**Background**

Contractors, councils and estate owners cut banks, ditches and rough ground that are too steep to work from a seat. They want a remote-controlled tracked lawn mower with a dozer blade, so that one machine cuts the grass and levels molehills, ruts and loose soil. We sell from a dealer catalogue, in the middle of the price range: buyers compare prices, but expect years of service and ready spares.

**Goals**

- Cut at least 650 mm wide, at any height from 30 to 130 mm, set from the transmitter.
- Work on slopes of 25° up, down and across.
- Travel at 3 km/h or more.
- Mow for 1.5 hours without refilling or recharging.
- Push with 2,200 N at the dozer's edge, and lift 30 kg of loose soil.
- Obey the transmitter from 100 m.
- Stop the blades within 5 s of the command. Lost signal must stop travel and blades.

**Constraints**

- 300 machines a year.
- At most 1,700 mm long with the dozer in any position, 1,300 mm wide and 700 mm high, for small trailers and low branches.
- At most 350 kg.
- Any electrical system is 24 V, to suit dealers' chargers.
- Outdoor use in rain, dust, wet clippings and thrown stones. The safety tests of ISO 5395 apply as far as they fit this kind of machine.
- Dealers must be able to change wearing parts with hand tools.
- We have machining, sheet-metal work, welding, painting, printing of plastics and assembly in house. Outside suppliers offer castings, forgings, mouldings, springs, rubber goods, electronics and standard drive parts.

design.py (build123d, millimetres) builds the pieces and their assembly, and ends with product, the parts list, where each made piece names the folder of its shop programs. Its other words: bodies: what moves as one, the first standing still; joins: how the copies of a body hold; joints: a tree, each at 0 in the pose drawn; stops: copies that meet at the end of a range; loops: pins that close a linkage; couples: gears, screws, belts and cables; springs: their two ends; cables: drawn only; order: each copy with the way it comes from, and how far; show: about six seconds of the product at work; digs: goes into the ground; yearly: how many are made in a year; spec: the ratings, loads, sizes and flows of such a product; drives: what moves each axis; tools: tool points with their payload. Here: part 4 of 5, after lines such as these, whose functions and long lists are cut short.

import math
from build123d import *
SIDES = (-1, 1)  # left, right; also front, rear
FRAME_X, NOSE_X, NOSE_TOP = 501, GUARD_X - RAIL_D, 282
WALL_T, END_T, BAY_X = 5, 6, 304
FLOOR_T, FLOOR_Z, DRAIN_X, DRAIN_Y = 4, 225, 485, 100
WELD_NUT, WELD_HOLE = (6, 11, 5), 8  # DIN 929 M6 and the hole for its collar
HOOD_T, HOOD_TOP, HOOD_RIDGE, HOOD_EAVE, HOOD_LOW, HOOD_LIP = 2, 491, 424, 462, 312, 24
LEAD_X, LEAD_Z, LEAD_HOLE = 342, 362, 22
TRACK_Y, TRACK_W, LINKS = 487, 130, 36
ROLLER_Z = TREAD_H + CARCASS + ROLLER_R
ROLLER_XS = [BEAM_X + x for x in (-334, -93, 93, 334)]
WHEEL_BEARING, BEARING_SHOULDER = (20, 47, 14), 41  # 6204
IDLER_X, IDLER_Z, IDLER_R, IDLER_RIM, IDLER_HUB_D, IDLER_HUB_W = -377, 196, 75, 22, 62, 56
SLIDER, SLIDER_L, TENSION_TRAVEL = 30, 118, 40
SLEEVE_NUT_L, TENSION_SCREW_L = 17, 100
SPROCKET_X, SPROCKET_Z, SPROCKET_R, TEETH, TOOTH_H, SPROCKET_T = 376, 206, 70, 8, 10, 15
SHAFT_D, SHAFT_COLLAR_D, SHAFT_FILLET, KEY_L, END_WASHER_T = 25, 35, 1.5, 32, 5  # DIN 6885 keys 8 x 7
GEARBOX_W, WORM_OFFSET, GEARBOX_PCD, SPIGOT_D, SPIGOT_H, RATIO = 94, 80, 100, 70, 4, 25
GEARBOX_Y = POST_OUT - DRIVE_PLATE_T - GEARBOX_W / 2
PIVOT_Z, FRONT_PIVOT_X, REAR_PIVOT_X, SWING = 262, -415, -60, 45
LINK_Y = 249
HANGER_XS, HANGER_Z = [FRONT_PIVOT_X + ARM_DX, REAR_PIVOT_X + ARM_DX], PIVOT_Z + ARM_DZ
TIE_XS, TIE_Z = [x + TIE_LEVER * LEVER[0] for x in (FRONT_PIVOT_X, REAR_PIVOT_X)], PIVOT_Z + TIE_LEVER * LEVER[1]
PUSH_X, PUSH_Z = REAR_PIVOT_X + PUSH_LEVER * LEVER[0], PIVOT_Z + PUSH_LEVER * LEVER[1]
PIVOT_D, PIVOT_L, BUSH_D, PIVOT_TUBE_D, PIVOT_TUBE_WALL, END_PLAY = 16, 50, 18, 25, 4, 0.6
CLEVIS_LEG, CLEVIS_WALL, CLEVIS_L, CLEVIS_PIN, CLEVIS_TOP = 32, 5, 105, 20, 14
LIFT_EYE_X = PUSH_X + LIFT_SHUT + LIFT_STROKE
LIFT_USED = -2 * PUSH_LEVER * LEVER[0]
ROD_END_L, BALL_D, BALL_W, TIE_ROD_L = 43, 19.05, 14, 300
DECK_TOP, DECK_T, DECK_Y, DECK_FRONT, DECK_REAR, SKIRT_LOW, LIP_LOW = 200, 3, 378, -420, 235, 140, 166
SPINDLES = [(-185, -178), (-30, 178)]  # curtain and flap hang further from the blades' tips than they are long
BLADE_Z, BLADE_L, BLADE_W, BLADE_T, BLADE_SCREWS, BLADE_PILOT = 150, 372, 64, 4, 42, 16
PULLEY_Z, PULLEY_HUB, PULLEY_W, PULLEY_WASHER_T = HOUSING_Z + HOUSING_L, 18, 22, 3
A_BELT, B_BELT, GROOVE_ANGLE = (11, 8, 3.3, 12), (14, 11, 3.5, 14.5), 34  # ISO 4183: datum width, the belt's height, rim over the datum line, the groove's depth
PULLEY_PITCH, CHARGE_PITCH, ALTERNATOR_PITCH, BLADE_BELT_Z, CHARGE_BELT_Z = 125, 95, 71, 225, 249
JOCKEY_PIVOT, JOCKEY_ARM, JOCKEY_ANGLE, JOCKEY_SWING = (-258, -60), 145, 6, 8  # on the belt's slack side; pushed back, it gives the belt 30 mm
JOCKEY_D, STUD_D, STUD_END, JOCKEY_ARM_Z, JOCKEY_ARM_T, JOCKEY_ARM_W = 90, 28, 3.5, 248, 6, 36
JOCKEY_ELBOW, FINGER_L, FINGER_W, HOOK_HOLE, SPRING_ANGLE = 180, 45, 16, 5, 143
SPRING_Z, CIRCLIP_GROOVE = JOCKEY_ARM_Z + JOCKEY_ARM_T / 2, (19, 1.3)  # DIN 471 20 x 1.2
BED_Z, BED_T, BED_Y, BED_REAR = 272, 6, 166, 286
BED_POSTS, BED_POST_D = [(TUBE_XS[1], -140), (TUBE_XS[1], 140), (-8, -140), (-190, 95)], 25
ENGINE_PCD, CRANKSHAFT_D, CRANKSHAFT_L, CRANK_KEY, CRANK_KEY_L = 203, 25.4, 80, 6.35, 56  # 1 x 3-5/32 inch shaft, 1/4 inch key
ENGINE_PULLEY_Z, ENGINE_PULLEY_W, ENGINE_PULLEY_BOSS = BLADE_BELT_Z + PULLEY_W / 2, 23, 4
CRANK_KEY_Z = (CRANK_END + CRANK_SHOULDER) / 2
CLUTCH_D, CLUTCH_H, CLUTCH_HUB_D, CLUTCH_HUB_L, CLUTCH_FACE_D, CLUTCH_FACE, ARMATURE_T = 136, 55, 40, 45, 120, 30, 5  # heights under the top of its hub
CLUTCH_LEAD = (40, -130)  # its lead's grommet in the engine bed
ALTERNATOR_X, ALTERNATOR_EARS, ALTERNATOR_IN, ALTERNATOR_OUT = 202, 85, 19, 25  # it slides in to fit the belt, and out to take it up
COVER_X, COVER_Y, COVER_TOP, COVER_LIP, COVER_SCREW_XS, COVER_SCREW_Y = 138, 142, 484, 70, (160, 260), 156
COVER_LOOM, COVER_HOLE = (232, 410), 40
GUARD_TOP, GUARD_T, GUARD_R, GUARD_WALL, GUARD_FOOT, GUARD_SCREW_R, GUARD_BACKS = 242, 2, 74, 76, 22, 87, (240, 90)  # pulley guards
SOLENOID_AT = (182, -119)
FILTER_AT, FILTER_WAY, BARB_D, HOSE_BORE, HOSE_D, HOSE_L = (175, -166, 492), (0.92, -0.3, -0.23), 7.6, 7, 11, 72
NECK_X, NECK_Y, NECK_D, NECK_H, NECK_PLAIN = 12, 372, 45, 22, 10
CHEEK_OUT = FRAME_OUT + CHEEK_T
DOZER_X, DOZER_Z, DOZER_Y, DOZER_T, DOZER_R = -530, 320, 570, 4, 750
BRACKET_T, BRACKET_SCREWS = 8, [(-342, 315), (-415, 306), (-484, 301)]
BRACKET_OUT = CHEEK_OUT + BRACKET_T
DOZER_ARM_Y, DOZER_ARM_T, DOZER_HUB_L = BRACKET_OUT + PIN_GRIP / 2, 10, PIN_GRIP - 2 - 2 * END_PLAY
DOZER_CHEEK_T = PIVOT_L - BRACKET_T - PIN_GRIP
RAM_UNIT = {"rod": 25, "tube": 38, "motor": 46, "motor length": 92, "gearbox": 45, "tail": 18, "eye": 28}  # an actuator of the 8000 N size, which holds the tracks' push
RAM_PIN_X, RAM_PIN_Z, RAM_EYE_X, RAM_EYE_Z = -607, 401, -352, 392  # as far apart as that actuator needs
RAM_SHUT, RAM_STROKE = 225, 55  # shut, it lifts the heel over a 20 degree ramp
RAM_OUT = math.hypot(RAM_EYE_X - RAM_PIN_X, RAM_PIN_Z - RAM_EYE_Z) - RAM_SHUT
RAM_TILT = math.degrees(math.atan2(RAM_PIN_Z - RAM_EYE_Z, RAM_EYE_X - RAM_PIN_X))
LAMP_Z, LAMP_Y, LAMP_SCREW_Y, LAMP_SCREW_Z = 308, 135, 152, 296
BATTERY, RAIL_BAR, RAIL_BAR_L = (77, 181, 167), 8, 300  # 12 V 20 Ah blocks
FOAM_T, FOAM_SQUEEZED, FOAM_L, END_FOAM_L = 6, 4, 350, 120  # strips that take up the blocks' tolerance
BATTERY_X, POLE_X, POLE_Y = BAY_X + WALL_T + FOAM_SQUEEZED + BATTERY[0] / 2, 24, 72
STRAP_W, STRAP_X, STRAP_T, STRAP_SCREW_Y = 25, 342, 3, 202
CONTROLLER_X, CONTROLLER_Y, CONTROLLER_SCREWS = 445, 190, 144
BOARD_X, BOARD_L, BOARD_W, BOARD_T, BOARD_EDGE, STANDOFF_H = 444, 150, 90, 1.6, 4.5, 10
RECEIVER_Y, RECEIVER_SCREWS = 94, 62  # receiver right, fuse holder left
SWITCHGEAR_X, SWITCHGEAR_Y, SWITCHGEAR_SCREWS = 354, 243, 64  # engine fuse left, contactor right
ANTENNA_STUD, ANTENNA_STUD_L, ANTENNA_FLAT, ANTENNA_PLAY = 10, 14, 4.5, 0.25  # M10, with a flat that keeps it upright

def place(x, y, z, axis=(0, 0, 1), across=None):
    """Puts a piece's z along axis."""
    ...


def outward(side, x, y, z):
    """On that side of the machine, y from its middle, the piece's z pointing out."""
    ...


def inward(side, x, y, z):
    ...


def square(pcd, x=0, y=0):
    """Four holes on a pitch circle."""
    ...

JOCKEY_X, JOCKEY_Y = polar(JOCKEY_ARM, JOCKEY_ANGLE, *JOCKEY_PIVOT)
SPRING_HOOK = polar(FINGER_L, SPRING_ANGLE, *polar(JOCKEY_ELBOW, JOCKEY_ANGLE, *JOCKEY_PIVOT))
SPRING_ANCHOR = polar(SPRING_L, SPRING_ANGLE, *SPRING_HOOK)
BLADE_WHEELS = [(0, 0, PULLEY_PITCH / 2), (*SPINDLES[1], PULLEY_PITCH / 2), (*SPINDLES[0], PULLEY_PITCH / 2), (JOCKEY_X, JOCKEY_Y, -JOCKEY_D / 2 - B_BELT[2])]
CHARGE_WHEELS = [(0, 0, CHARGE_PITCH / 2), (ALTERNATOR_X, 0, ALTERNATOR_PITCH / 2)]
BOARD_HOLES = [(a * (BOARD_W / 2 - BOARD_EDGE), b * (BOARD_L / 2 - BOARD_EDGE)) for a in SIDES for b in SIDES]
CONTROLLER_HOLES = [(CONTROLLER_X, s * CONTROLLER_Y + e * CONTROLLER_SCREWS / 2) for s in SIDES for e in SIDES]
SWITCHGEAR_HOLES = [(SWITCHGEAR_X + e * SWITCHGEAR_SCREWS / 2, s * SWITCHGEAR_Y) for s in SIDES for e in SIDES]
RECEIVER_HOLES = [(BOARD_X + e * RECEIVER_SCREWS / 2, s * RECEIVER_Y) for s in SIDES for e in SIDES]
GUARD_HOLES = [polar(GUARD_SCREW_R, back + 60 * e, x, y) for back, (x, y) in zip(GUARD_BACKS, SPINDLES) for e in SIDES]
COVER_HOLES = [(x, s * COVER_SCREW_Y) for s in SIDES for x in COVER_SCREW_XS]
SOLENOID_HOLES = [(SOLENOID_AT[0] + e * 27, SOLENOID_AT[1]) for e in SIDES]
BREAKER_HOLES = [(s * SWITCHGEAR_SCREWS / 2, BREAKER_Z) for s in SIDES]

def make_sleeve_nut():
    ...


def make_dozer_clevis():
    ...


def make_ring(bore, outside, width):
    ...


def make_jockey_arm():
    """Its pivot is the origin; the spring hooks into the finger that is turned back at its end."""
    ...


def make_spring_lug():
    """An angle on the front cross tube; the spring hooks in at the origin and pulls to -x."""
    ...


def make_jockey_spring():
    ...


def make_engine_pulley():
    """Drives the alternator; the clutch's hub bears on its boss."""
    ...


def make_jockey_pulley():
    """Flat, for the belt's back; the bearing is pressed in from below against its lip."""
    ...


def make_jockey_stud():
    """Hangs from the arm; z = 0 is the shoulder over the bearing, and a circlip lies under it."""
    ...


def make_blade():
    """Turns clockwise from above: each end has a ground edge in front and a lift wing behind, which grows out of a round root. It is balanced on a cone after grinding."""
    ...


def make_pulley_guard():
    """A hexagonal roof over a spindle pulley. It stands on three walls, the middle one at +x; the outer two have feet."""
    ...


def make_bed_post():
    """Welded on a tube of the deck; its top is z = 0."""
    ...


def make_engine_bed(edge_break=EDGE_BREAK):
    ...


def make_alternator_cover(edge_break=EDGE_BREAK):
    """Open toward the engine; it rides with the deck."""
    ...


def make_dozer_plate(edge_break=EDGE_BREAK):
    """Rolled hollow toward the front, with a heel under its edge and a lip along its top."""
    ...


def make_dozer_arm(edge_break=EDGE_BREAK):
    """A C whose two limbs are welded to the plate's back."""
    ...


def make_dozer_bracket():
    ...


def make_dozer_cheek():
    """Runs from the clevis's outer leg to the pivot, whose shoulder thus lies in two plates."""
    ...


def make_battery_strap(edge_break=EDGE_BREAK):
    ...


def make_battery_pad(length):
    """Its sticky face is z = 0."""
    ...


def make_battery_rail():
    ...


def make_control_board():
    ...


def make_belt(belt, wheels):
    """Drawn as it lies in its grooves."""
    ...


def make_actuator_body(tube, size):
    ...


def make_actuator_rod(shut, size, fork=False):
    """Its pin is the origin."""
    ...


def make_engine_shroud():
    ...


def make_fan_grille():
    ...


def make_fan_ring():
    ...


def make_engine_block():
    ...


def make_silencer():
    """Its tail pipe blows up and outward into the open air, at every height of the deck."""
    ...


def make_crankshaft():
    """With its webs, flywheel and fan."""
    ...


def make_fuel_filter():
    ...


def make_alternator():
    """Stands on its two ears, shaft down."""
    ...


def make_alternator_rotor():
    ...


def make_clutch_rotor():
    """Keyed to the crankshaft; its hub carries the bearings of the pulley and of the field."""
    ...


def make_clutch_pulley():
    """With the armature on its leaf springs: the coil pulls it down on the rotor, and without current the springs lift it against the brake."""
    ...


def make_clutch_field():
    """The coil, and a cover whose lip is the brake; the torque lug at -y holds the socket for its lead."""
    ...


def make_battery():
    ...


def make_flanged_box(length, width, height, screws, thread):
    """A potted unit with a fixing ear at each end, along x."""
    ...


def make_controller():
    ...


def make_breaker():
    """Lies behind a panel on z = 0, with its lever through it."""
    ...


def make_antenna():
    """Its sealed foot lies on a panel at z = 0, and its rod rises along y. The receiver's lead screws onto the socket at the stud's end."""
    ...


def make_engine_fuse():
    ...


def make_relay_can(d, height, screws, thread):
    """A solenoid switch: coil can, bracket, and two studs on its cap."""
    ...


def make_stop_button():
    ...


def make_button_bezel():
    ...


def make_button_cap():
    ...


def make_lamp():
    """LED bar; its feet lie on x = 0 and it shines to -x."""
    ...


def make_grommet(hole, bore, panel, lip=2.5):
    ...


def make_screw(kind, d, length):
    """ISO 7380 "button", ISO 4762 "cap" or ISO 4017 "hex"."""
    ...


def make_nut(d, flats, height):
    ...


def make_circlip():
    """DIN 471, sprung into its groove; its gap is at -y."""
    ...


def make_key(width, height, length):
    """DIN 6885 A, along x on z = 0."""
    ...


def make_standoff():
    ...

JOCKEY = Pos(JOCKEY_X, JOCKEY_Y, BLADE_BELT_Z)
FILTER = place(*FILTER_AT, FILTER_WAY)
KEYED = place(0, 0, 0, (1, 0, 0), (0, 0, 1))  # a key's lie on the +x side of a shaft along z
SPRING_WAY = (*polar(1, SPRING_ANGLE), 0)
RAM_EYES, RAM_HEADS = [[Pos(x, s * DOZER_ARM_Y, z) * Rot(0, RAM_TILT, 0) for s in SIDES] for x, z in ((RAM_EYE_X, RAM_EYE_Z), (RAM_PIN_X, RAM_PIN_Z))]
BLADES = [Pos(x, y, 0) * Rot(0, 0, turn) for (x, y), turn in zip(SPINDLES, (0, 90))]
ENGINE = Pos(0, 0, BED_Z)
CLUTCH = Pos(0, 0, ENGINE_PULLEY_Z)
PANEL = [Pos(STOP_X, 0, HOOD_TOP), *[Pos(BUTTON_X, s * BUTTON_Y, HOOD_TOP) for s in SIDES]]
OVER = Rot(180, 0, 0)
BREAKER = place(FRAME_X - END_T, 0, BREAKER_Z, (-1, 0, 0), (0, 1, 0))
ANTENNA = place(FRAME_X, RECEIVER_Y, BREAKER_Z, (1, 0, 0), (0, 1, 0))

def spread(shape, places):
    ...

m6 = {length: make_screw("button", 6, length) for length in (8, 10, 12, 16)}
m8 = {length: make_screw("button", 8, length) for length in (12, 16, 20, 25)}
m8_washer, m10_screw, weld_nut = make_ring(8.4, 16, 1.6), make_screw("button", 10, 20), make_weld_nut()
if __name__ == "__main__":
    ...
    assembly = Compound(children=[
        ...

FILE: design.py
        *spread(m8[16], [spot * Pos(0, 0, PULLEY_Z + PULLEY_HUB + PULLEY_WASHER_T) for spot in BLADES]),  # Pulley screw
        *spread(make_blade(), [spot * Pos(0, 0, BLADE_Z) for spot in BLADES]),  # Blade
        *spread(make_screw("hex", 8, 12), [spot * Pos(e * BLADE_SCREWS / 2, 0, BLADE_Z) * OVER for spot in BLADES for e in SIDES]),  # Blade screw
        *spread(make_pulley_guard(), [Pos(x, y, 0) * Rot(0, 0, back) for back, (x, y) in zip(GUARD_BACKS, SPINDLES)]),  # Pulley guard
        *spread(m6[10], [Pos(x, y, DECK_TOP + GUARD_T) for x, y in GUARD_HOLES]),  # Guard screw
        JOCKEY * make_jockey_pulley(),  # Jockey pulley-1
        JOCKEY * Pos(0, 0, WHEEL_BEARING[2] / 2) * make_jockey_stud(),  # Jockey stud-1
        JOCKEY * Pos(0, 0, -WHEEL_BEARING[2] / 2) * make_circlip(),  # Jockey circlip-1
        Pos(*JOCKEY_PIVOT, DECK_TOP) * make_sleeve_nut(),  # Jockey boss-1
        Pos(*JOCKEY_PIVOT, JOCKEY_ARM_Z) * Rot(0, 0, JOCKEY_ANGLE) * make_jockey_arm(),  # Jockey arm-1
        Pos(JOCKEY_X, JOCKEY_Y, JOCKEY_ARM_Z + JOCKEY_ARM_T) * m10_screw,  # Jockey screw-1
        place(*SPRING_HOOK, SPRING_Z, SPRING_WAY, (0, 0, 1)) * make_jockey_spring(),  # Jockey spring-1
        Pos(*SPRING_ANCHOR, SPRING_Z) * Rot(0, 0, SPRING_ANGLE) * make_spring_lug(),  # Spring lug-1
        Pos(0, 0, BLADE_BELT_Z) * make_belt(B_BELT, BLADE_WHEELS),  # Blade belt-1
        Pos(0, 0, CHARGE_BELT_Z) * make_belt(A_BELT, CHARGE_WHEELS),  # Charge belt-1
        *spread(make_bed_post(), [Pos(x, y, BED_Z - BED_T) for x, y in BED_POSTS]),  # Bed post
        ENGINE * make_engine_bed(),  # Engine bed-1
        *spread(m10_screw, [Pos(x, y, BED_Z) for x, y in BED_POSTS]),  # Bed screw
        ENGINE * make_engine_block(),  # Engine block-1
        ENGINE * make_engine_shroud(),  # Engine shroud-1
        ENGINE * make_fan_grille(),  # Fan grille-1
        ENGINE * make_fan_ring(),  # Fan ring-1
        ENGINE * make_silencer(),  # Silencer-1
        ENGINE * make_crankshaft(),  # Crankshaft-1
        *spread(make_screw("cap", 8, 20), [Pos(x, y, BED_Z - BED_T) * OVER for x, y in square(ENGINE_PCD)]),  # Engine screw
        Pos(CRANKSHAFT_D / 2 - 3.6, 0, CRANK_KEY_Z) * KEYED * make_key(CRANK_KEY, CRANK_KEY, CRANK_KEY_L),  # Crank key-1
        Pos(0, 0, ENGINE_PULLEY_Z) * make_engine_pulley(),  # Engine pulley-1
        CLUTCH * make_clutch_rotor(),  # Clutch rotor-1
        CLUTCH * make_clutch_pulley(),  # Clutch pulley-1
        CLUTCH * make_clutch_field(),  # Clutch field-1
        CLUTCH * Pos(0, 0, -CLUTCH_HUB_L) * OVER * make_ring(11.5, 35, END_WASHER_T),  # Crank washer-1
        CLUTCH * Pos(0, 0, -CLUTCH_HUB_L - END_WASHER_T) * OVER * make_screw("hex", 11.11, 25.4),  # Crank bolt-1
        Pos(*CLUTCH_LEAD, BED_Z) * make_grommet(LEAD_HOLE, 10, BED_T, 1.2),  # Bed grommet-1
        FILTER * make_fuel_filter(),  # Fuel filter-1
        FILTER * Pos(0, 0, -HOSE_L - 14) * make_ring(HOSE_BORE, HOSE_D, HOSE_L),  # Pump hose-1
        *spread(make_ring(HOSE_D - 0.2, HOSE_D + 1.4, 6), [FILTER * Pos(0, 0, z) for z in (-HOSE_L - 10, -23)]),  # Hose clip
        Pos(ALTERNATOR_X, 0, BED_Z) * make_alternator(),  # Alternator-1
        Pos(ALTERNATOR_X, 0, BED_Z) * make_alternator_rotor(),  # Alternator rotor-1
        *spread(m8_washer, [Pos(ALTERNATOR_X, s * ALTERNATOR_EARS, BED_Z - BED_T) * OVER for s in SIDES]),  # Alternator washer
        *spread(make_screw("cap", 8, 20), [Pos(ALTERNATOR_X, s * ALTERNATOR_EARS, BED_Z - BED_T - 1.6) * OVER for s in SIDES]),  # Alternator screw
        Pos(*SOLENOID_AT, BED_Z) * make_relay_can(34, 46, 54, 6),  # Start solenoid-1
        Pos(0, 0, 0) * make_alternator_cover(),  # Alternator cover-1
        outward(1, COVER_LOOM[0], COVER_Y, COVER_LOOM[1]) * make_grommet(COVER_HOLE, 32, 2),  # Cover grommet-1
        *spread(m6[10], [Pos(x, y, BED_Z + 3) for x, y in SOLENOID_HOLES]),  # Solenoid screw
        *spread(m6[8], [Pos(x, y, BED_Z + 2) for x, y in COVER_HOLES]),  # Cover screw
        # dozer
        Pos(0, 0, 0) * make_dozer_plate(),  # Dozer plate-1
        *spread(make_dozer_arm(), [Pos(0, s * DOZER_ARM_Y, 0) for s in SIDES]),  # Dozer arm
        *spread(make_dozer_bracket(), [Pos(0, s * (CHEEK_OUT + BRACKET_T / 2), 0) for s in SIDES]),  # Dozer bracket
        *spread(make_dozer_clevis(), [Pos(RAM_EYE_X + CLEVIS_PIN, s * DOZER_ARM_Y, RAM_EYE_Z) * Rot(0, 0, 90) for s in SIDES]),  # Dozer clevis
        *spread(make_dozer_cheek(), [Pos(0, s * (CHEEK_OUT + PIVOT_L - DOZER_CHEEK_T / 2), 0) for s in SIDES]),  # Dozer cheek
        *spread(m8[20], [outward(s, x, BRACKET_OUT, z) for s in SIDES for x, z in BRACKET_SCREWS]),  # Bracket screw
        *spread(make_actuator_body(RAM_SHUT - 34, RAM_UNIT), RAM_EYES),  # Dozer actuator
        *spread(make_actuator_rod(RAM_SHUT, RAM_UNIT, fork=True), RAM_HEADS),  # Dozer rod
        Pos(-FRAME_X, 0, 0) * make_lamp(),  # Lamp-1
        *spread(m6[10], [place(-FRAME_X - 3, s * LAMP_SCREW_Y, LAMP_SCREW_Z, (-1, 0, 0)) for s in SIDES]),  # Lamp screw
        # rear bay
        *spread(make_battery(), [Pos(BATTERY_X, s * BATTERY[1] / 2, FLOOR_Z) for s in SIDES]),  # Battery
        Pos(BATTERY_X + BATTERY[0] / 2, 0, FLOOR_Z) * make_battery_rail(),  # Battery rail-1
        Pos(STRAP_X, 0, 0) * make_battery_strap(),  # Battery strap-1
        *spread(make_battery_pad(FOAM_L), [Pos(STRAP_X, 0, FLOOR_Z + BATTERY[2] + FOAM_SQUEEZED) * OVER, place(BAY_X + WALL_T, 0, FLOOR_Z + STRAP_W, (1, 0, 0), (0, 0, 1))]),  # Battery pad
        *spread(make_battery_pad(END_FOAM_L), [inward(s, STRAP_X, BATTERY[1] + FOAM_SQUEEZED, FLOOR_Z + BATTERY[2] / 2) for s in SIDES]),  # Battery end pad
        *spread(m6[12], [Pos(STRAP_X, s * STRAP_SCREW_Y, FLOOR_Z + STRAP_T) for s in SIDES]),  # Strap screw
        *spread(make_controller(), [Pos(CONTROLLER_X, s * CONTROLLER_Y, FLOOR_Z) * Rot(0, 0, 90) for s in SIDES]),  # Motor controller
        BREAKER * make_breaker(),  # Breaker-1
        Pos(SWITCHGEAR_X, -SWITCHGEAR_Y, FLOOR_Z) * make_engine_fuse(),  # Engine fuse-1
        Pos(SWITCHGEAR_X, SWITCHGEAR_Y, FLOOR_Z) * make_relay_can(44, 40, SWITCHGEAR_SCREWS, 4),  # Contactor-1
        *spread(make_screw("cap", 4, 8), [Pos(x, y, FLOOR_Z + 3) for x, y in CONTROLLER_HOLES + SWITCHGEAR_HOLES] + [BREAKER * Pos(y, 0, 3) for y, _ in BREAKER_HOLES]),  # Unit screw
        Pos(BOARD_X, RECEIVER_Y, FLOOR_Z) * make_flanged_box(50, 28, 16, RECEIVER_SCREWS, 3),  # Receiver-1
        ANTENNA * make_antenna(),  # Antenna-1
        ANTENNA * OVER * Pos(0, 0, END_T) * make_nut(ANTENNA_STUD, 16, 5),  # Antenna nut-1
        Pos(BOARD_X, -RECEIVER_Y, FLOOR_Z) * make_flanged_box(50, 28, 16, RECEIVER_SCREWS, 3),  # Fuse holder-1
        *spread(make_standoff(), [Pos(BOARD_X + x, y, FLOOR_Z) for x, y in BOARD_HOLES]),  # Standoff
        Pos(BOARD_X, 0, FLOOR_Z + STANDOFF_H) * make_control_board(),  # Control board-1
        *spread(make_screw("cap", 3, 6), [Pos(BOARD_X + x, y, FLOOR_Z + STANDOFF_H + BOARD_T) for x, y in BOARD_HOLES] + [Pos(x, y, FLOOR_Z + 3) for x, y in RECEIVER_HOLES]),  # Board screw
        PANEL[0] * make_stop_button(),  # Stop button-1
        *spread(make_button_bezel(), PANEL[1:]),  # Button bezel
        *spread(make_button_cap(), PANEL[1:]),  # Button cap
        *spread(make_ring(22, 29, 6), [spot * Pos(0, 0, -HOOD_T - 6) for spot in PANEL]),  # Panel nut
    ])


# ---------------------------------------------------------------- product

ORANGE, BLACK, ZINC = "#e2702e paint", "black paint", "zinc steel"
STEEL, STRONG, SHEET, FREE = "mild steel S235", "structural steel S355", "steel DC01", "free-cutting steel 11SMnPb30"
GEARMOTOR = "brushless motor 24 V 1000 W 3000 rpm with Hall sensors and spring brake, on a 25:1 hollow-shaft worm gearbox"
PETROL_ENGINE = "vertical-shaft petrol engine, one cylinder of 452 cc, four-stroke, 9.2 kW governed at 3600 rpm, automatic choke, fuel pump and cut-off solenoid, silencer with spark arrester, 24 V electric start, shaft 25.4 x 80"
BLADE_CLUTCH = "electromagnetic PTO clutch with spring-applied blade brake, coil 24 V 36 W, clutch 60 N m, brake 5 N m, bore 25.4 with keyway, B pulley 125, sealed bearings"
ALTERNATOR = "alternator 28 V 70 A with regulator and A pulley"
LIFT_ACTUATOR = "electric linear actuator 24 V, 1500 N, 6 mm/s, stroke 100, 10 mm pins"
DOZER_ACTUATOR = "electric linear actuator 24 V 2.5 A, 8000 N, 2 mm/s, self-locking to 10000 N, stroke 55, 225 between 10 mm pins, fork end, rear eye 20 wide"
PUSH_BUTTON = "latching push button 22 mm 24 V 16 A with a 64 mm flush bezel"
SEALED_6204, SEALED_6205, SEALED_6206 = "ball bearing 6204-2RS C3, 20 x 47 x 14", "ball bearing 6205-2RS C3, 25 x 52 x 15", "ball bearing 6206-2RS C3, 30 x 62 x 16"
NAMED = list(zip(SIDES, ("left", "right"), (1, 2)))


def n(piece, *numbers):
    """Copies of a piece, by their numbers."""
    return [f"{piece}-{k}" for k in numbers]


def span(piece, first, last):
    return n(piece, *range(first, last + 1))


def of(piece, k, each):
    """The k-th set of copies, where each set has so many."""
    return span(piece, (k - 1) * each + 1, k * each)


def made(material, finish, *names):
    return {name: {"folder": name.lower().replace(" ", "_"), "material": material, "finish": finish} for name in names}


def standard(size, *names, finish=ZINC):
    return {name: {"bought": size, "finish": finish} for name in names}


def unit(name, material, finish, grams, *threads, **more):
    return {"bought": name, "material": material, "finish": finish, "grams": grams, **({"threads": list(threads)} if threads else {}), **more}


def thread(d, pitch, start, end, male=False):
    return {"male": male, "d": d, "pitch": pitch, "from": list(start), "to": list(end)}


def locking(kind, length, finish, grams):
    """An M8 screw for a piece that turns."""
    return unit(f"{kind} M8 x {length}, 10.9, with locking patch DIN 267-28", "alloy steel 10.9", finish, grams, thread(8, 1.25, (0, 0, 0), (0, 0, -length), male=True))


def joined(how, first, *others):
    return [[first, other, how] for other in others]


def put(copies, way, travel, **more):
    return {"put": [copies] if isinstance(copies, str) else copies, "from": list(way), "travel": travel, **more}


def via(copies, *moves):
    return {"put": [copies] if isinstance(copies, str) else copies, "path": [list(move) for move in moves]}


def group(name, first, *steps):
    return {"group": name, "steps": [{"put": [first] if isinstance(first, str) else first}, *steps]}


def hinge(name, on, moves, at, axis, **more):
    return {"name": name, "type": "hinge", "on": on, "moves": moves, "at": list(at), "axis": list(axis), **more}


def slide(name, on, moves, at, axis, travel, **more):
    return {"name": name, "type": "slide", "on": on, "moves": moves, "at": list(at), "axis": list(axis), "range": list(travel), **more}


ABOVE, BELOW, AHEAD, BEHIND, ACROSS = (0, 0, 1), (0, 0, -1), (-1, 0, 0), (1, 0, 0), (0, 1, 0)
RAM_WAY = (-math.cos(math.radians(RAM_TILT)), 0, math.sin(math.radians(RAM_TILT)))
TENSION_TURNS = math.ceil(360 * TENSION_TRAVEL / 1.75) + 1
PANEL_THREAD = thread(22, 1.5, (0, 0, -14), (0, 0, 0), male=True)

pieces = {
    **made(STEEL, ORANGE, "Frame side", "Front plate", "End plate", "Bulkhead", "Bay floor", "Sill", "Sill cap", "Post", "Rear post", "Beam pad", "Tank seat", "Drive plate", "Beam", "Beam tie", "Sleeve foot", "Sleeve", "Sleeve nut",
           "Clevis pad", "Arch", "Leg", "Cross tube", "Bumper", "Tank neck", "Battery rail", "Front hood side", "Hood side"),
    **made(SHEET, ORANGE, "Front hood", "Rear hood", "Tank floor", "Tank shell", "Tank end", "Alternator cover"),
    **made(STEEL, BLACK, "Foot bar", "Fork cheek", "Fork bridge", "Slider", "Lift tube", "Pivot hub", "Deck", "Deck tube", "Deck spur", "Hanger", "Bed post", "Jockey arm", "Spring lug", "Engine bed"),
    **made(STEEL, "#2b2e31 paint", "Dozer hub"),
    **made(STEEL, "steel", "Roller tube", "Idler tube"),
    **made(SHEET, BLACK, "Pulley guard", "Hatch", "Curtain strip", "Flap strip", "Battery strap"),
    **made(STRONG, ORANGE, "Left side guard", "Right side guard", "Lift clevis"),
    **made(STRONG, "#2b2e31 paint", "Dozer plate", "Dozer arm"),
    **made(STRONG, BLACK, "Sprocket", "Crank plate", "Dozer bracket", "Dozer cheek"),
    **made(FREE, ZINC, "Roller axle", "Idler axle", "Axle collar", "Beam spacer", "Link pin", "Ram pin", "Spindle spacer", "Spindle pulley", "Engine pulley", "Jockey pulley", "Jockey stud",
           "Lift axle", "Ball spacer", "Curtain spacer"),
    **made("steel C45", ZINC, "Drive shaft", "Spindle"),
    **made("steel C45", BLACK, "Sprocket hub"),
    **made("ductile iron", BLACK, "Idler"),
    **made("aluminium 6061-T6", "black anodised aluminium", "Roller"),
    **made("aluminium 6061-T6", "aluminium", "Spindle housing"),
    **made("aluminium 6061-T6", BLACK, "Bearing carrier"),
    **made("wear steel 450 HB", BLACK, "Blade"),
    **made("rubber NBR", "black rubber", "Curtain", "Rear flap"),
    **made("spring steel", ZINC, "Jockey spring"),
    **made("FR4", "green", "Control board"),
    **made(STRONG, BLACK, "Dozer clevis"),
    "Jockey boss": {"folder": "sleeve_nut", "material": STEEL, "finish": BLACK},
    # Screws and nuts with no patch, lock nut or lock washer get medium thread locker, which is not listed as a join
    **standard("ISO7380 M6x8", "Hood screw", "Cover screw"),
    **standard("ISO7380 M6x10", "Guard screw", "Lamp screw", "Solenoid screw"),
    **standard("ISO7380 M6x12", "Strap screw", "Hatch screw"),
    **standard("ISO7380 M6x16", "Hood side screw", "Curtain screw"),
    **standard("ISO7380 M8x12", "Side guard screw"),
    **standard("ISO7380 M8x16", "Foot bar screw", "Housing screw", "Tank screw"),
    **standard("ISO7380 M8x20", "Bracket screw"),
    **standard("ISO7380 M10x20", "Axle screw", "Jockey screw", "Bed screw"),
    **standard("ISO4762 M3x6", "Board screw"),
    **standard("ISO4762 M4x8", "Unit screw"),
    **standard("ISO4762 M8x20", "Engine screw", "Alternator screw", finish="blackened steel"),
    **standard("ISO4762 M8x35", "Gearbox screw", finish="blackened steel"),
    **standard("ISO4017 M12x25", "Idler screw"),
    **standard("ISO4017 M12x100", "Tension screw", finish="blackened steel"),
    "Shaft screw": locking("socket cap screw", 20, "blackened steel", 13),
    "Sprocket screw": locking("button head socket screw", 25, "blackened steel", 12),
    "Pulley screw": locking("button head socket screw", 16, ZINC, 9),
    "Blade screw": locking("hexagon bolt", 12, ZINC, 10),
    **standard("ISO4032 M12", "Pivot nut"),
    **standard("ISO4035 M12", "Tension nut"),
    **standard("ISO4035 M10", "Tie nut", "Antenna nut"),
    **standard("ROD M10x300", "Tie rod"),
    **standard("ISO7089 M8", "Tank washer", "Alternator washer"),
    **standard("ISO7089 M12", "Idler washer", "Pivot washer"),
    "Clip": {"bought": "DIN6799 8", "finish": "blackened steel", "flexible": True},
    "Wheel bearing inner": unit(SEALED_6204, "bearing steel", "steel", 32),
    "Wheel bearing outer": unit(SEALED_6204, "bearing steel", "steel", 74),
    "Spindle bearing inner": unit(SEALED_6205, "bearing steel", "steel", 42),
    "Spindle bearing outer": unit(SEALED_6205, "bearing steel", "steel", 86),
    "Sprocket bearing inner": unit(SEALED_6206, "bearing steel", "steel", 66),
    "Sprocket bearing outer": unit(SEALED_6206, "bearing steel", "steel", 134),
    "Shaft washer": unit("hardened shaft end washer M8 x 30 x 5", "steel C45", "blackened steel", 25),
    **{name: unit("hexagon weld nut DIN 929 M6, unplated", STEEL, finish, 3, thread(6, 1, (0, 0, -0.75), (0, 0, WELD_NUT[2]))) for name, finish in (("Weld nut", ORANGE), ("Deck nut", BLACK))},
    "Pulley washer": unit("hardened shaft end washer M8 x 30 x 3", "steel C45", "blackened steel", 15),
    "Tank lock washer": unit("spring lock washer DIN 127 M8", "spring steel", ZINC, 2),
    "Cable tie": unit("cable tie 4.8 x 200, UV-stabilised nylon, 220 N", "PA6", "black plastic", 1, flexible=True),
    "Jockey circlip": unit("shaft circlip DIN 471 20 x 1.2, groove 19 x 1.3", "spring steel", "blackened steel", 1.3, flexible=True),
    "Hanger bush": unit("flanged sintered bush 10 x 16 x 10, flange 22 x 3", "sintered bronze SINT-A50, oil-soaked", "bronze", 11.6),  # sold oversize and drawn as pressed in
    **{name: unit(f"self-adhesive EPDM foam strip 25 x 6, {length} long", "foam", "black rubber", grams) for name, length, grams in (("Battery pad", FOAM_L, 8), ("Battery end pad", END_FOAM_L, 3))},
    "Crank washer": unit("hardened crankshaft washer 7/16 inch x 35 x 5", "steel C45", ZINC, 34),
    "Crank bolt": unit("hexagon bolt 7/16-20 UNF x 1 inch, grade 8, with locking patch", "steel", ZINC, 30, thread(11.11, 1.27, (0, 0, 0), (0, 0, -25.4), male=True)),
    "Drive key": unit("parallel key DIN6885 A 8 x 7 x 32, steel C45", "steel C45", "steel", 13),
    "Spindle key": unit("parallel key DIN6885 A 6 x 6 x 14, steel C45", "steel C45", "steel", 4),
    "Crank key": unit("parallel key 1/4 x 1/4 inch x 56, steel C45", "steel C45", "steel", 17),
    "Pivot screw": unit("shoulder screw 16 x 50, M12, ISO 7379, 12.9, zinc flake coated, shoulder f9 with its coat", "alloy steel 12.9", "zinc flake steel", 124, thread(12, 1.75, (0, 0, -4), (0, 0, -18), male=True)),
    "Pivot bush": unit("flanged composite bush 16 x 18 x 12, flange 24", "mild steel strip with sintered bronze and PTFE lining", "tin-plated steel", 6),  # sold oversize for an H7 bore and drawn as pressed in

    "Rod end": unit("female rod end M10, right-hand, bore 10, 14 kN", "zinc steel", ZINC, 55, thread(10, 1.5, (0, 0, -ROD_END_L), (0, 0, 20 - ROD_END_L))),
    "Rod end ball": unit("female rod end M10, right-hand, bore 10, 14 kN", "bearing steel", "chrome", 17),
    "Standoff": unit("male-female hexagon standoff M3 x 10 + 6, 5.5 across flats, brass", "brass", "brass", 2, thread(3, 0.5, (0, 0, -0.75), (0, 0, -6), male=True), thread(3, 0.5, (0, 0, STANDOFF_H), (0, 0, STANDOFF_H - 6))),
    "Lead grommet": unit("rubber grommet for a 22 mm hole, 22 x 10, 3 mm panel", "rubber", "black rubber", 2),
    **{name: unit("rubber grommet for a 22 mm hole, 22 x 10, 6 mm panel", "rubber", "black rubber", 3) for name in ("Lamp grommet", "Bed grommet")},
    "Bulkhead grommet": unit("rubber grommet for a 50 mm hole, 50 x 40, 5 mm panel", "rubber", "black rubber", 11),
    "Cover grommet": unit("rubber grommet for a 40 mm hole, 40 x 32, 2 mm panel", "rubber", "black rubber", 6),
    "Track": unit("endless rubber track belt with steel cords and cores, 130 wide, 36 links", "rubber", "#26282b rubber", 8500),
    "Blade belt": unit("aramid-corded mower V-belt B54, 17 x 11, datum length 1412", "rubber", "black rubber", 250),
    "Charge belt": unit("cogged V-belt AX25, 13 x 8, datum length 665", "rubber", "black rubber", 75),
    "Gearbox": unit(GEARMOTOR, "cast aluminium", BLACK, 3600, *[thread(8, 1.25, (x, s * GEARBOX_W / 2, z), (x, s * (GEARBOX_W / 2 - 16), z)) for s in SIDES for x, z in square(GEARBOX_PCD)]),
    "Gearbox breather": unit(GEARMOTOR, "steel", ZINC, 15),
    "Worm wheel": unit(GEARMOTOR, "bronze on cast iron", "bronze", 2200),
    "Worm rotor": unit(GEARMOTOR, "steel", "steel", 2200),
    "Motor stator": unit(GEARMOTOR, "aluminium, iron and copper", BLACK, 3400),
    "Motor brake": unit(GEARMOTOR, "steel", BLACK, 800),
    "Lift actuator": unit(LIFT_ACTUATOR, "aluminium", "aluminium", 720),
    "Lift rod": unit(LIFT_ACTUATOR, "stainless steel", "chrome", 280),
    "Dozer actuator": unit(DOZER_ACTUATOR, "aluminium", "aluminium", 1280),
    "Dozer rod": unit(DOZER_ACTUATOR, "stainless steel", "blackened steel", 400),
    "Engine block": unit(PETROL_ENGINE, "cast aluminium", "#303234 paint", 17500, *[thread(8, 1.25, (x, y, 0), (x, y, 22)) for x, y in square(ENGINE_PCD)]),
    "Engine shroud": unit(PETROL_ENGINE, "PP-GF30", "#1d1f22 plastic", 2200),
    "Fan grille": unit(PETROL_ENGINE, "PP-GF30", "#1d1f22 plastic", 120),
    "Fan ring": unit(PETROL_ENGINE, "PP-GF30", "#e2702e plastic", 80),
    "Silencer": unit(PETROL_ENGINE, "steel", BLACK, 1900),
    "Crankshaft": unit(PETROL_ENGINE, "forged steel", "blackened steel", 10280, thread(11.11, 1.27, (0, 0, -CRANKSHAFT_L), (0, 0, 30 - CRANKSHAFT_L))),
    "Clutch rotor": unit(BLADE_CLUTCH, "steel", ZINC, 850),
    "Clutch pulley": unit(BLADE_CLUTCH, "steel", ZINC, 1050),
    "Clutch field": unit(BLADE_CLUTCH, "steel and copper", ZINC, 1300),
    "Fuel filter": unit("inline petrol filter for 7 mm hose", "PA6", "#dcdcd8 plastic", 20),
    "Pump hose": unit("petrol hose 7 x 11, NBR, 72 long", "rubber NBR", "black rubber", 6, flexible=True),
    "Hose clip": unit("spring band hose clip 11 mm", "spring steel", ZINC, 2, flexible=True),
    "Fuel cap": unit("vented fuel cap M45 x 2 with seal", "HDPE", "black plastic", 45, thread(NECK_D, 2, (0, 0, 0), (0, 0, -14))),
    "Fuel pickup": unit("fuel tank elbow with two barbs and a bush for a 12 mm hole", "rubber NBR", "black rubber", 8),
    "Pickup weight": unit("weighted fuel pick-up strainer for a 5 mm line", "sintered bronze", "bronze", 35),
    "Alternator": unit(ALTERNATOR, "cast aluminium", "aluminium", 2700, *[thread(8, 1.25, (0, s * ALTERNATOR_EARS, 0), (0, s * ALTERNATOR_EARS, 14)) for s in SIDES]),
    "Alternator rotor": unit(ALTERNATOR, "steel", "steel", 2100),
    "Start solenoid": unit("starter solenoid relay 24 V 150 A", "steel", "brass", 170),
    "Battery": unit("sealed lead-acid battery 12 V 20 Ah", "ABS", "#33363a plastic", 5900),
    "Motor controller": unit("brushless motor controller 24 V 50 A, 100 A peak, with Hall inputs and brake output", "aluminium", "aluminium", 650),
    "Breaker": unit("panel-mount circuit breaker 32 V 100 A with manual switch, sealed to IP67", "bakelite", "black plastic", 130),
    "Engine fuse": unit("covered bolt-down fuse holder with a 125 A fuse, 32 V", "PBT-GF30", "black plastic", 90),
    "Contactor": unit("sealed contactor 24 V coil, 200 A", "PBT-GF30", "black plastic", 300),
    "Receiver": unit("radio receiver 2.4 GHz, 10 channels, 5 V 0.2 W, with fail-safe", "ABS", "dark green plastic", 20),
    "Antenna": unit("outside antenna 2.4 GHz, 2 dBi elbow dipole, IP67, M10 panel stud with RP-SMA connector", "ASA", "black plastic", 30, thread(ANTENNA_STUD, 1.5, (0, 0, 0), (0, 0, -ANTENNA_STUD_L), male=True)),
    "Fuse holder": unit("covered fuse holder with a 15 A blade fuse, 32 V", "PBT-GF30", "black plastic", 25),
    "Lamp": unit("LED light bar 24 V 36 W with brackets", "aluminium", BLACK, 650),
    "Stop button": unit("emergency stop mushroom button for a 22 mm hole, latching, two NC contacts 24 V 10 A", "PA6", "#d8401e plastic", 56, PANEL_THREAD),
    "Button bezel": unit(PUSH_BUTTON, "PA6", "black plastic", 40, PANEL_THREAD),
    "Button cap": unit(PUSH_BUTTON, "PC", "red plastic", 5),
    "Panel nut": unit("panel nut M22 x 1.5", "PA6", "grey plastic", 4, thread(22, 1.5, (0, 0, 0), (0, 0, 6))),
}
pieces["Sleeve nut"]["threads"] = pieces["Jockey boss"]["threads"] = [thread(12, 1.75, (0, 0, 0), (0, 0, SLEEVE_NUT_L))]

bodies = {
    "frame": [],
    "lift shaft": ["Lift tube-1", *span("Crank plate", 1, 4), *n("Pivot bush", 9, 10), *n("Link pin", 1, 2, 9, 10), *n("Clip", 1, 2, 9, 10), *n("Rod end ball", 1, 3), *n("Ball spacer", 1, 2, 5, 6)],
    "deck": [*[f"{name}-1" for name in ("Deck", "Hatch", "Jockey boss", "Spring lug", "Jockey spring", "Curtain", "Curtain strip", "Rear flap", "Flap strip", "Blade belt", "Charge belt", "Engine bed", "Engine block",
                                        "Engine shroud", "Fan grille", "Fan ring", "Silencer", "Fuel filter", "Pump hose", "Alternator", "Start solenoid", "Alternator cover", "Cover grommet", "Clutch field", "Bed grommet")],
             *span("Hanger", 1, 4), *span("Curtain screw", 1, 9), *n("Spindle housing", 1, 2), *span("Housing screw", 1, 8), *span("Spindle bearing outer", 1, 4), *n("Pulley guard", 1, 2),
             *span("Guard screw", 1, 4), "Pivot screw-5", *span("Bed post", 1, 4), *span("Bed screw", 1, 4), *span("Engine screw", 1, 4),
             *n("Alternator washer", 1, 2), *n("Alternator screw", 1, 2), *span("Cover screw", 1, 4), *n("Solenoid screw", 1, 2), *n("Hose clip", 1, 2),
             *n("Deck tube", 1, 2), *n("Deck spur", 1, 2), *span("Hanger bush", 1, 8), *span("Deck nut", 1, 17), *span("Hatch screw", 1, 4), *span("Curtain spacer", 1, 9)],
    "jockey arm": ["Jockey arm-1", "Pivot hub-3", *n("Pivot bush", 11, 12), "Jockey stud-1", "Jockey screw-1", "Jockey circlip-1", "Wheel bearing inner-21"],
    "crankshaft": ["Crankshaft-1", "Crank key-1", "Engine pulley-1", "Clutch rotor-1", "Crank washer-1", "Crank bolt-1"],
    "clutch pulley": ["Clutch pulley-1"],
    "alternator rotor": ["Alternator rotor-1"],
    "jockey": ["Jockey pulley-1", "Wheel bearing outer-21"],
    "dozer": ["Dozer plate-1", *n("Dozer arm", 1, 2), *n("Dozer hub", 1, 2), *span("Pivot bush", 5, 8)],
}
joints = [
    hinge("deck lift", "frame", "lift shaft", (FRONT_PIVOT_X, 0, PIVOT_Z), ACROSS, range=(0, SWING)),
    hinge("deck hang", "lift shaft", "deck", (HANGER_XS[0], 0, HANGER_Z), ACROSS, range=(-SWING, 0)),
    hinge("engine", "deck", "crankshaft", (0, 0, BED_Z), BELOW),
    # While its coil is on, the clutch holds its pulley to the crankshaft; without current the pulley is free of it, and braked
    hinge("blade clutch", "crankshaft", "clutch pulley", (0, 0, BLADE_BELT_Z), BELOW, holds_by=["Clutch pulley-1", "Clutch rotor-1"]),
    hinge("alternator", "deck", "alternator rotor", (ALTERNATOR_X, 0, BED_Z), BELOW),
    hinge("jockey arm", "deck", "jockey arm", (*JOCKEY_PIVOT, SPRING_Z), ABOVE, range=(-JOCKEY_SWING, 0)),  # it rests on the taut belt; the 4 degrees left to follow 18 mm of wear are not in the range
    hinge("jockey", "jockey arm", "jockey", (JOCKEY_X, JOCKEY_Y, BLADE_BELT_Z), BELOW),
    hinge("dozer", "frame", "dozer", (DOZER_X, 0, DOZER_Z), ACROSS, range=(-21, 19.8)),  # the ends of its actuators' stroke
]
couples = [
    {"follows": "alternator", "drive": "engine", "between": ["Alternator rotor-1", "Engine pulley-1"], "belt": "Charge belt-1"},
    {"follows": "jockey", "drive": "engine", "between": ["Jockey pulley-1", "Clutch pulley-1"], "belt": "Blade belt-1", "crossed": True},
]
drives = [{"joint": "engine", "by": ["Engine block-1", "Crankshaft-1"], "rated": 24, "peak": 29, "speed": 21600}]
loops, stops = [], [{"joint": "jockey arm", "at": 0, "between": ["Jockey pulley-1", "Blade belt-1"]}]
joins = [
    *joined("weld", "Bay floor-1", "Bulkhead-1", "End plate-1", "Battery rail-1", *n("Weld nut", 7, 8)),  # welds are MIG, those of the tank leak-tight; nuts are tacked on
    *joined("weld", "Deck-1", *n("Deck tube", 1, 2), *n("Deck spur", 1, 2), *span("Hanger", 1, 4), *span("Deck nut", 1, 17), "Jockey boss-1"),
    *joined("weld", "Deck tube-1", *n("Hanger", 1, 2), "Deck spur-1", "Spring lug-1"),
    *joined("weld", "Deck tube-2", *n("Hanger", 3, 4), "Deck spur-2", *n("Bed post", 1, 2)),
    *joined("weld", "Deck spur-1", "Bed post-4"),
    *joined("weld", "Deck spur-2", "Bed post-3"),
    *joined("weld", "Jockey arm-1", "Pivot hub-3"),
    *joined("press", "Pivot hub-3", *n("Pivot bush", 11, 12)),
    *joined("glue", "Battery strap-1", "Battery pad-1", *n("Battery end pad", 1, 2)),
    *joined("glue", "Bulkhead-1", "Battery pad-2"),
    *joined("rests", "Pickup weight-1", "Tank floor-1"),
    *joined("snap", "Front plate-1", "Lamp grommet-1"),
    *joined("weld", "Lift tube-1", *span("Crank plate", 1, 4)),
    *joined("press", "Lift tube-1", *n("Pivot bush", 9, 10)),
    *joined("weld", "Tank shell-1", "Tank floor-1", "Tank neck-1", *n("Tank end", 1, 2)),
    *joined("weld", "Tank floor-1", *n("Tank end", 1, 2)),
    *joined("snap", "Tank shell-1", "Fuel pickup-1"),
    *joined("snap", "Alternator cover-1", "Cover grommet-1"),
    *joined("snap", "Engine bed-1", "Bed grommet-1"),
    *joined("press", "Pump hose-1", "Engine shroud-1", "Fuel filter-1"),
    *joined("clamp", "Pump hose-1", *n("Hose clip", 1, 2)),
    *joined("press", "Jockey pulley-1", "Wheel bearing outer-21"),
    *joined("press", "Jockey stud-1", "Wheel bearing inner-21"),
]
for i, hub in enumerate([*n("Pivot hub", 1, 2), *n("Dozer hub", 1, 2)], 1):
    joins += joined("press", hub, *of("Pivot bush", i, 2)) + joined("press", f"Hanger-{i}", *of("Hanger bush", i, 2))
for wheel, rim in enumerate([*span("Roller", 1, 8), *n("Idler", 1, 2)], 1):
    joins += joined("press", rim, *of("Wheel bearing outer", wheel, 2))

for s, side, k in NAMED:
    bodies |= {
        f"{side} sprocket": [f"Worm wheel-{k}", f"Drive shaft-{k}", f"Sprocket bearing inner-{k}", f"Sprocket hub-{k}", f"Sprocket-{k}", *of("Drive key", k, 2), *of("Sprocket screw", k, 4), *of("Shaft washer", k, 2), *of("Shaft screw", k, 2)],
        f"{side} rotor": [f"Worm rotor-{k}"],
        f"{side} fork": [f"Slider-{k}", f"Fork bridge-{k}", *of("Fork cheek", k, 2), f"Idler axle-{k}", f"Idler tube-{k}", f"Axle collar-{8 + k}", *of("Wheel bearing inner", 8 + k, 2), *of("Idler washer", k, 2), *of("Idler screw", k, 2)],
        f"{side} tension screw": [f"Tension screw-{k}"],
        f"{side} lock nut": [f"Tension nut-{k}"],
        f"{side} idler": [f"Idler-{k}", *of("Wheel bearing outer", 8 + k, 2)],
        f"{side} crank": [f"Pivot hub-{k}", *of("Crank plate", 2 + k, 2), *of("Pivot bush", k, 2), *n("Link pin", 2 + k, 4 + k, 10 + k), *n("Clip", 2 + k, 4 + k, 10 + k), f"Rod end ball-{2 * k}", *of("Ball spacer", 2 * k, 2)],
        f"{side} tie rod": [f"Tie rod-{k}", *of("Rod end", k, 2), *of("Tie nut", k, 2)],
        f"{side} lift actuator": [f"Lift actuator-{k}"],
        f"{side} lift rod": [f"Lift rod-{k}"],
        f"{side} dozer actuator": [f"Dozer actuator-{k}"],
        f"{side} dozer rod": [f"Dozer rod-{k}", f"Ram pin-{k}", f"Clip-{14 + k}"],
        f"{side} blade": [*[f"{name}-{k}" for name in ("Spindle", "Spindle spacer", "Spindle key", "Spindle pulley", "Pulley washer", "Pulley screw", "Blade")], *of("Blade screw", k, 2), *of("Spindle bearing inner", k, 2)],
    }
    idler = (IDLER_X, s * TRACK_Y, IDLER_Z)
    joints += [
        hinge(f"{side} track", "frame", f"{side} sprocket", (SPROCKET_X, s * TRACK_Y, SPROCKET_Z), (0, -1, 0)),
        hinge(f"{side} rotor", "frame", f"{side} rotor", (SPROCKET_X + WORM_OFFSET, s * GEARBOX_Y, SPROCKET_Z), ABOVE),
        {"name": f"{side} tension screw", "type": "screw", "on": "frame", "moves": f"{side} tension screw", "at": list(idler), "axis": list(BEHIND), "pitch": 1.75, "range": [0, TENSION_TURNS],
         "after": {f"{side} lock nut": 360}, "holds_by": [f"Tension nut-{k}", f"Sleeve nut-{k}"]},
        {"name": f"{side} lock nut", "type": "screw", "on": f"{side} tension screw", "moves": f"{side} lock nut", "at": list(idler), "axis": list(BEHIND), "pitch": 1.75, "range": [0, 720],
         "holds_by": [f"Tension nut-{k}", f"Sleeve nut-{k}"]},
        slide(f"{side} tensioner", "frame", f"{side} fork", idler, BEHIND, (0, TENSION_TRAVEL), after={f"{side} tension screw": TENSION_TURNS},
              holds_by=[f"Tension screw-{k}", f"Slider-{k}"]),  # the track's pull keeps the slider on the screw; the 29 mm left to take up a stretched track are not in the range
        hinge(f"{side} idler", f"{side} fork", f"{side} idler", idler, (0, -1, 0)),
        hinge(f"{side} crank", "frame", f"{side} crank", (REAR_PIVOT_X, s * LINK_Y, PIVOT_Z), ACROSS, range=(0, SWING)),
        hinge(f"{side} tie rod", "lift shaft", f"{side} tie rod", (TIE_XS[0], s * LINK_Y, TIE_Z), ACROSS, range=(-SWING, 0)),
        hinge(f"{side} lift eye", "frame", f"{side} lift actuator", (LIFT_EYE_X, s * LINK_Y, PUSH_Z), ACROSS, range=(-1, 3)),
        slide(f"{side} lift actuator", f"{side} lift actuator", f"{side} lift rod", (PUSH_X, s * LINK_Y, PUSH_Z), AHEAD, (-LIFT_USED, 0)),
        hinge(f"{side} dozer eye", "frame", f"{side} dozer actuator", (RAM_EYE_X, s * DOZER_ARM_Y, RAM_EYE_Z), ACROSS, range=(-8, 7)),
        slide(f"{side} dozer actuator", f"{side} dozer actuator", f"{side} dozer rod", (RAM_PIN_X, s * DOZER_ARM_Y, RAM_PIN_Z), RAM_WAY, (-RAM_OUT, RAM_STROKE - RAM_OUT)),
        hinge(f"{side} blade", "deck", f"{side} blade", (*SPINDLES[k - 1], BLADE_Z), BELOW),
    ]
    loops += [
        {"between": ["deck", f"{side} crank"], "at": [HANGER_XS[1], s * LINK_Y, HANGER_Z], "axis": list(ACROSS)},
        {"between": [f"{side} tie rod", f"{side} crank"], "at": [TIE_XS[1], s * LINK_Y, TIE_Z], "axis": list(ACROSS)},
        {"between": [f"{side} lift rod", f"{side} crank"], "at": [PUSH_X, s * LINK_Y, PUSH_Z], "axis": list(ACROSS)},
        {"between": [f"{side} dozer rod", "dozer"], "at": [RAM_PIN_X, s * DOZER_ARM_Y, RAM_PIN_Z], "axis": list(ACROSS)},
    ]
    couples += [
        {"follows": f"{side} rotor", "drive": f"{side} track", "ratio": RATIO, "between": [f"Worm rotor-{k}", f"Worm wheel-{k}"], "unit": True},
        {"follows": f"{side} idler", "drive": f"{side} track", "between": [f"Idler-{k}", f"Sprocket-{k}"], "belt": f"Track-{k}"},
        {"follows": f"{side} blade", "drive": "engine", "between": [f"Spindle pulley-{k}", "Clutch pulley-1"], "belt": "Blade belt-1"},
    ]
    stops += [{"joint": f"{side} tensioner", "at": TENSION_TRAVEL, "between": [f"Fork bridge-{k}", f"Sleeve-{k}"]}]
    drives += [
        {"joint": f"{side} track", "by": [f"Motor stator-{k}", f"Worm rotor-{k}"], "rated": 60, "peak": 130, "speed": 720, "brake": True},
        {"joint": f"{side} lift actuator", "by": [f"Lift actuator-{k}", f"Lift rod-{k}"], "rated": 1500, "peak": 1500, "speed": 6, "brake": True},  # the brake is a self-locking screw
        {"joint": f"{side} dozer actuator", "by": [f"Dozer actuator-{k}", f"Dozer rod-{k}"], "rated": 8000, "peak": 8000, "speed": 2, "brake": True},  # likewise
    ]
    for i, x in enumerate(ROLLER_XS, 1):
        roller = 4 * (k - 1) + i
        bodies[f"{side} roller {i}"] = [f"Roller-{roller}", *of("Wheel bearing outer", roller, 2)]
        joints += [hinge(f"{side} roller {i}", "frame", f"{side} roller {i}", (x, s * TRACK_Y, ROLLER_Z), (0, -1, 0))]
        couples += [{"follows": f"{side} roller {i}", "drive": f"{side} track", "between": [f"Roller-{roller}", f"Sprocket-{k}"], "belt": f"Track-{k}"}]
    joins += [
        *joined("weld", f"Frame side-{k}", "Front plate-1", "End plate-1", "Bulkhead-1", "Bay floor-1", f"Sill-{k}", *of("Sill cap", k, 2), f"Clevis pad-{k}", *n("Bumper", 1, 2)),
        *joined("weld", f"Clevis pad-{k}", f"Lift clevis-{k}"),
        *joined("weld", f"Sill-{k}", *of("Sill cap", k, 2), f"Post-{k}", f"Rear post-{k}", *of("Tank seat", k, 2)),
        *joined("tie", f"Frame side-{k}", *of("Cable tie", k, 3)),
        *joined("weld", f"Post-{k}", *[f"{name}-{2 * k - 1}" for name in ("Sill cap", "Beam pad", "Tank seat")]),
        *joined("weld", f"Rear post-{k}", f"Sill cap-{2 * k}", f"Tank seat-{2 * k}", f"Drive plate-{k}"),
        *joined("weld", f"Drive plate-{k}", f"Beam tie-{k}", *[f"{name}-{2 * k}" for name in ("Sill cap", "Beam pad", "Tank seat")]),
        *joined("weld", f"Beam-{k}", *of("Beam pad", k, 2), f"Sleeve foot-{k}", f"Beam tie-{k}"),
        *joined("weld", f"Sleeve-{k}", f"Sleeve foot-{k}", f"Sleeve nut-{k}"),
        *joined("weld", f"Arch-{k}", *of("Leg", k, 2), *n("Cross tube", 1, 2)),
        *joined("weld", f"Bumper-{k}", *n("Leg", k, k + 2)),
        *joined("weld", f"Front hood side-{k}", "Front hood-1", f"Weld nut-{k}"),
        *joined("weld", f"Hood side-{k}", "Rear hood-1", *n("Weld nut", 2 + k, 4 + k)),
        *joined("weld", f"Fork bridge-{k}", f"Slider-{k}", *of("Fork cheek", k, 2)),
        *joined("weld", f"Pivot hub-{k}", *of("Crank plate", 2 + k, 2)),
        *joined("weld", f"Dozer arm-{k}", "Dozer plate-1", f"Dozer hub-{k}"),
        *joined("weld", f"Dozer clevis-{k}", f"Dozer bracket-{k}", f"Dozer cheek-{k}"),
        *joined("snap", f"Front hood side-{k}", f"Lead grommet-{k}"),
        *joined("snap", "Bulkhead-1", f"Bulkhead grommet-{k}"),
        *joined("press", f"Spindle housing-{k}", *of("Spindle bearing outer", k, 2)),
        *joined("press", f"Spindle-{k}", *of("Spindle bearing inner", k, 2)),
        *joined("press", f"Drive shaft-{k}", f"Sprocket bearing inner-{k}"),
        *joined("glue", f"Bearing carrier-{k}", f"Sprocket bearing outer-{k}"),  # retaining compound of medium strength
    ]


def bearing(name, k):
    return [f"{name} bearing inner-{k}", f"{name} bearing outer-{k}"]


def wheel_steps(name, kind, copy, k, s):
    """The bearings are pressed in by their outer rings with the tube between them; the axle slides through, and the collar on."""
    return group(name, f"{kind}-{copy}", put(bearing("Wheel", 2 * k - 1), (0, -s, 0), 20), put(f"{kind} tube-{copy}", (0, s, 0), 90), put(bearing("Wheel", 2 * k), (0, s, 0), 20),
                 put(f"{kind} axle-{copy}", (0, -s, 0), 110), put(f"Axle collar-{k}", (0, s, 0), 10))


# The frame is welded in a jig, and coated
order = [{"put": ["Frame side-1"]}, put("Bay floor-1", ABOVE, 200), put(n("Weld nut", 7, 8), BELOW, 50), put("Battery rail-1", ABOVE, 200),
         put("Bulkhead-1", AHEAD, 900), put("End plate-1", BEHIND, 50), put("Front plate-1", AHEAD, 50), put("Frame side-2", ACROSS, 50)]
for s, side, k in NAMED:
    out = (0, s, 0)
    order += [
        put(f"Clevis pad-{k}", ABOVE, 100), put(f"Lift clevis-{k}", ABOVE, 150), put(f"Sill-{k}", out, 50), put(of("Sill cap", k, 2), out, 120), put([f"Post-{k}", f"Rear post-{k}"], out, 50),
        put(f"Drive plate-{k}", out, 50), put(of("Tank seat", k, 2), ABOVE, 100), put(of("Beam pad", k, 2), out, 50),
        group(f"{side} beam", f"Beam-{k}", put(f"Sleeve foot-{k}", ABOVE, 20), put(f"Sleeve-{k}", ABOVE, 20), put(f"Sleeve nut-{k}", ABOVE, 60)), put(f"@{side} beam", out, 50), put(f"Beam tie-{k}", out, 150),
        group(f"{side} rail", f"Arch-{k}", put(of("Leg", k, 2), BELOW, 60)),
    ]
order += [put("Bumper-1", AHEAD, 50), put("Bumper-2", BEHIND, 50), put("@left rail", ABOVE, 450), put(n("Cross tube", 1, 2), ABOVE, 100), put("@right rail", ABOVE, 450)]

# Lift cranks and side guards
order += [
    group("lift shaft", "Lift tube-1", *[put(f"Crank plate-{i}", (0, s, 0), 60) for i, s in zip((1, 2, 3, 4), (-1, -1, 1, 1))], put("Pivot bush-9", ACROSS, 20), put("Pivot bush-10", (0, -1, 0), 20)),
    put("@lift shaft", BELOW, 400), put("Lift axle-1", ACROSS, 900),
]
for s, side, k in NAMED:
    out, back = (0, s, 0), (0, -s, 0)
    order += [
        group(f"{side} crank", f"Pivot hub-{k}", put(f"Crank plate-{3 + 2 * k}", back, 30), put(f"Crank plate-{4 + 2 * k}", out, 30), put(f"Pivot bush-{2 * k - 1}", back, 20), put(f"Pivot bush-{2 * k}", out, 20)),
        put(f"@{side} crank", ABOVE, 400), via(f"Pivot screw-{k}", (0, -s * 90, 0), (0, 0, 400)), via(f"Pivot nut-{k}", (0, s * 20, 0), (0, 0, -260)),
        group(f"{side} tie rod", f"Tie rod-{k}", put(f"Tie nut-{2 * k - 1}", AHEAD, 30), put(f"Tie nut-{2 * k}", BEHIND, 30), put([f"Rod end-{2 * k - 1}", f"Rod end ball-{2 * k - 1}"], AHEAD, 30), put([f"Rod end-{2 * k}", f"Rod end ball-{2 * k}"], BEHIND, 30)),
        put([f"Lift actuator-{k}", f"Lift rod-{k}"], ABOVE, 300), via(f"@{side} tie rod", (0, 0, 60), (-700, 0, 0)), put(of("Ball spacer", k, 4), ABOVE, 250),
        *[via(f"Link pin-{i + k}", (0, -s * 50, 0), (0, 0, 300)) for i in (0, 2, 4, 6)], *[put(f"Clip-{i + k}", ABOVE, 300) for i in (0, 2, 4, 6)],
        put(f"{side.title()} side guard-1", out, 300), put(f"Side guard screw-{k}", out, 300),
    ]
order += [put(n("Foot bar", 1, 2), AHEAD, 100), put(n("Foot bar screw", 1, 2), (0, -1, 0), 300), put(n("Foot bar screw", 3, 4), ACROSS, 300)]

# Running gear
for s, side, k in NAMED:
    out, back = (0, s, 0), (0, -s, 0)
    for i in range(4 * k - 3, 4 * k + 1):
        order += [wheel_steps(f"roller {i}", "Roller", i, i, s), put(f"@roller {i}", BELOW, 100), put(f"Beam spacer-{i}", BELOW, 100)]
    screws = [2 * i for first in (4 * k - 3, 4 * k + 5) for i in range(first, first + 4)]
    order += [
        put(n("Axle screw", *screws), out, 40), via(n("Axle screw", *[i - 1 for i in screws]), (0, -s * 30, 0), (0, 0, -80)),
        put(f"Bearing carrier-{k}", out, 160),
        via([f"{name}-{k}" for name in ("Gearbox", "Gearbox breather", "Worm wheel", "Worm rotor", "Motor stator", "Motor brake")], (0, -s * 8, 0), (20, 0, 160), (0, 0, 400)), put(of("Gearbox screw", k, 4), out, 200),
        group(f"{side} drive shaft", f"Drive shaft-{k}", put(bearing("Sprocket", k), out, 60), put(of("Drive key", k, 2), ABOVE, 20)), put(f"@{side} drive shaft", out, 260),
        via(f"Shaft washer-{2 * k - 1}", (0, -s * 8, 0), (0, 0, -200)), via(f"Shaft screw-{2 * k - 1}", (0, -s * 40, 0), (0, 0, -200)),
        put(f"Sprocket hub-{k}", out, 120), put(f"Sprocket-{k}", out, 100), put(of("Sprocket screw", k, 4), out, 100), put(f"Shaft washer-{2 * k}", out, 60), put(f"Shaft screw-{2 * k}", out, 80),
        wheel_steps(f"{side} idler", "Idler", k, 8 + k, s),
        group(f"{side} fork", f"Fork bridge-{k}", put(f"Slider-{k}", BEHIND, 20), put(of("Fork cheek", k, 2), AHEAD, 20), put(f"@{side} idler", AHEAD, 120),
              put(f"Idler washer-{2 * k - 1}", back, 20), put(f"Idler screw-{2 * k - 1}", back, 40), put(f"Idler washer-{2 * k}", out, 20), put(f"Idler screw-{2 * k}", out, 40)),
        put(f"@{side} fork", AHEAD, 400),
        group(f"{side} tension screw", f"Tension screw-{k}", put(f"Tension nut-{k}", AHEAD, 80)), via(f"@{side} tension screw", (80, 0, 0), (0, s * 120, 0)),
    ]

# The deck is built on a bench, and the frame is lowered over it on a hoist.
# The belts are endless and not wound: each is looped under the crankshaft's end before the clutch is pushed home through the hatch, the blade belt also under the slack jockey, before spring and guards go on
for k in (1, 2):
    order += [group(f"spindle {k}", f"Spindle housing-{k}", put(bearing("Spindle", 2 * k - 1), BELOW, 20), put(f"Spindle spacer-{k}", ABOVE, 40), put(bearing("Spindle", 2 * k), ABOVE, 20), put(f"Spindle-{k}", BELOW, 90))]
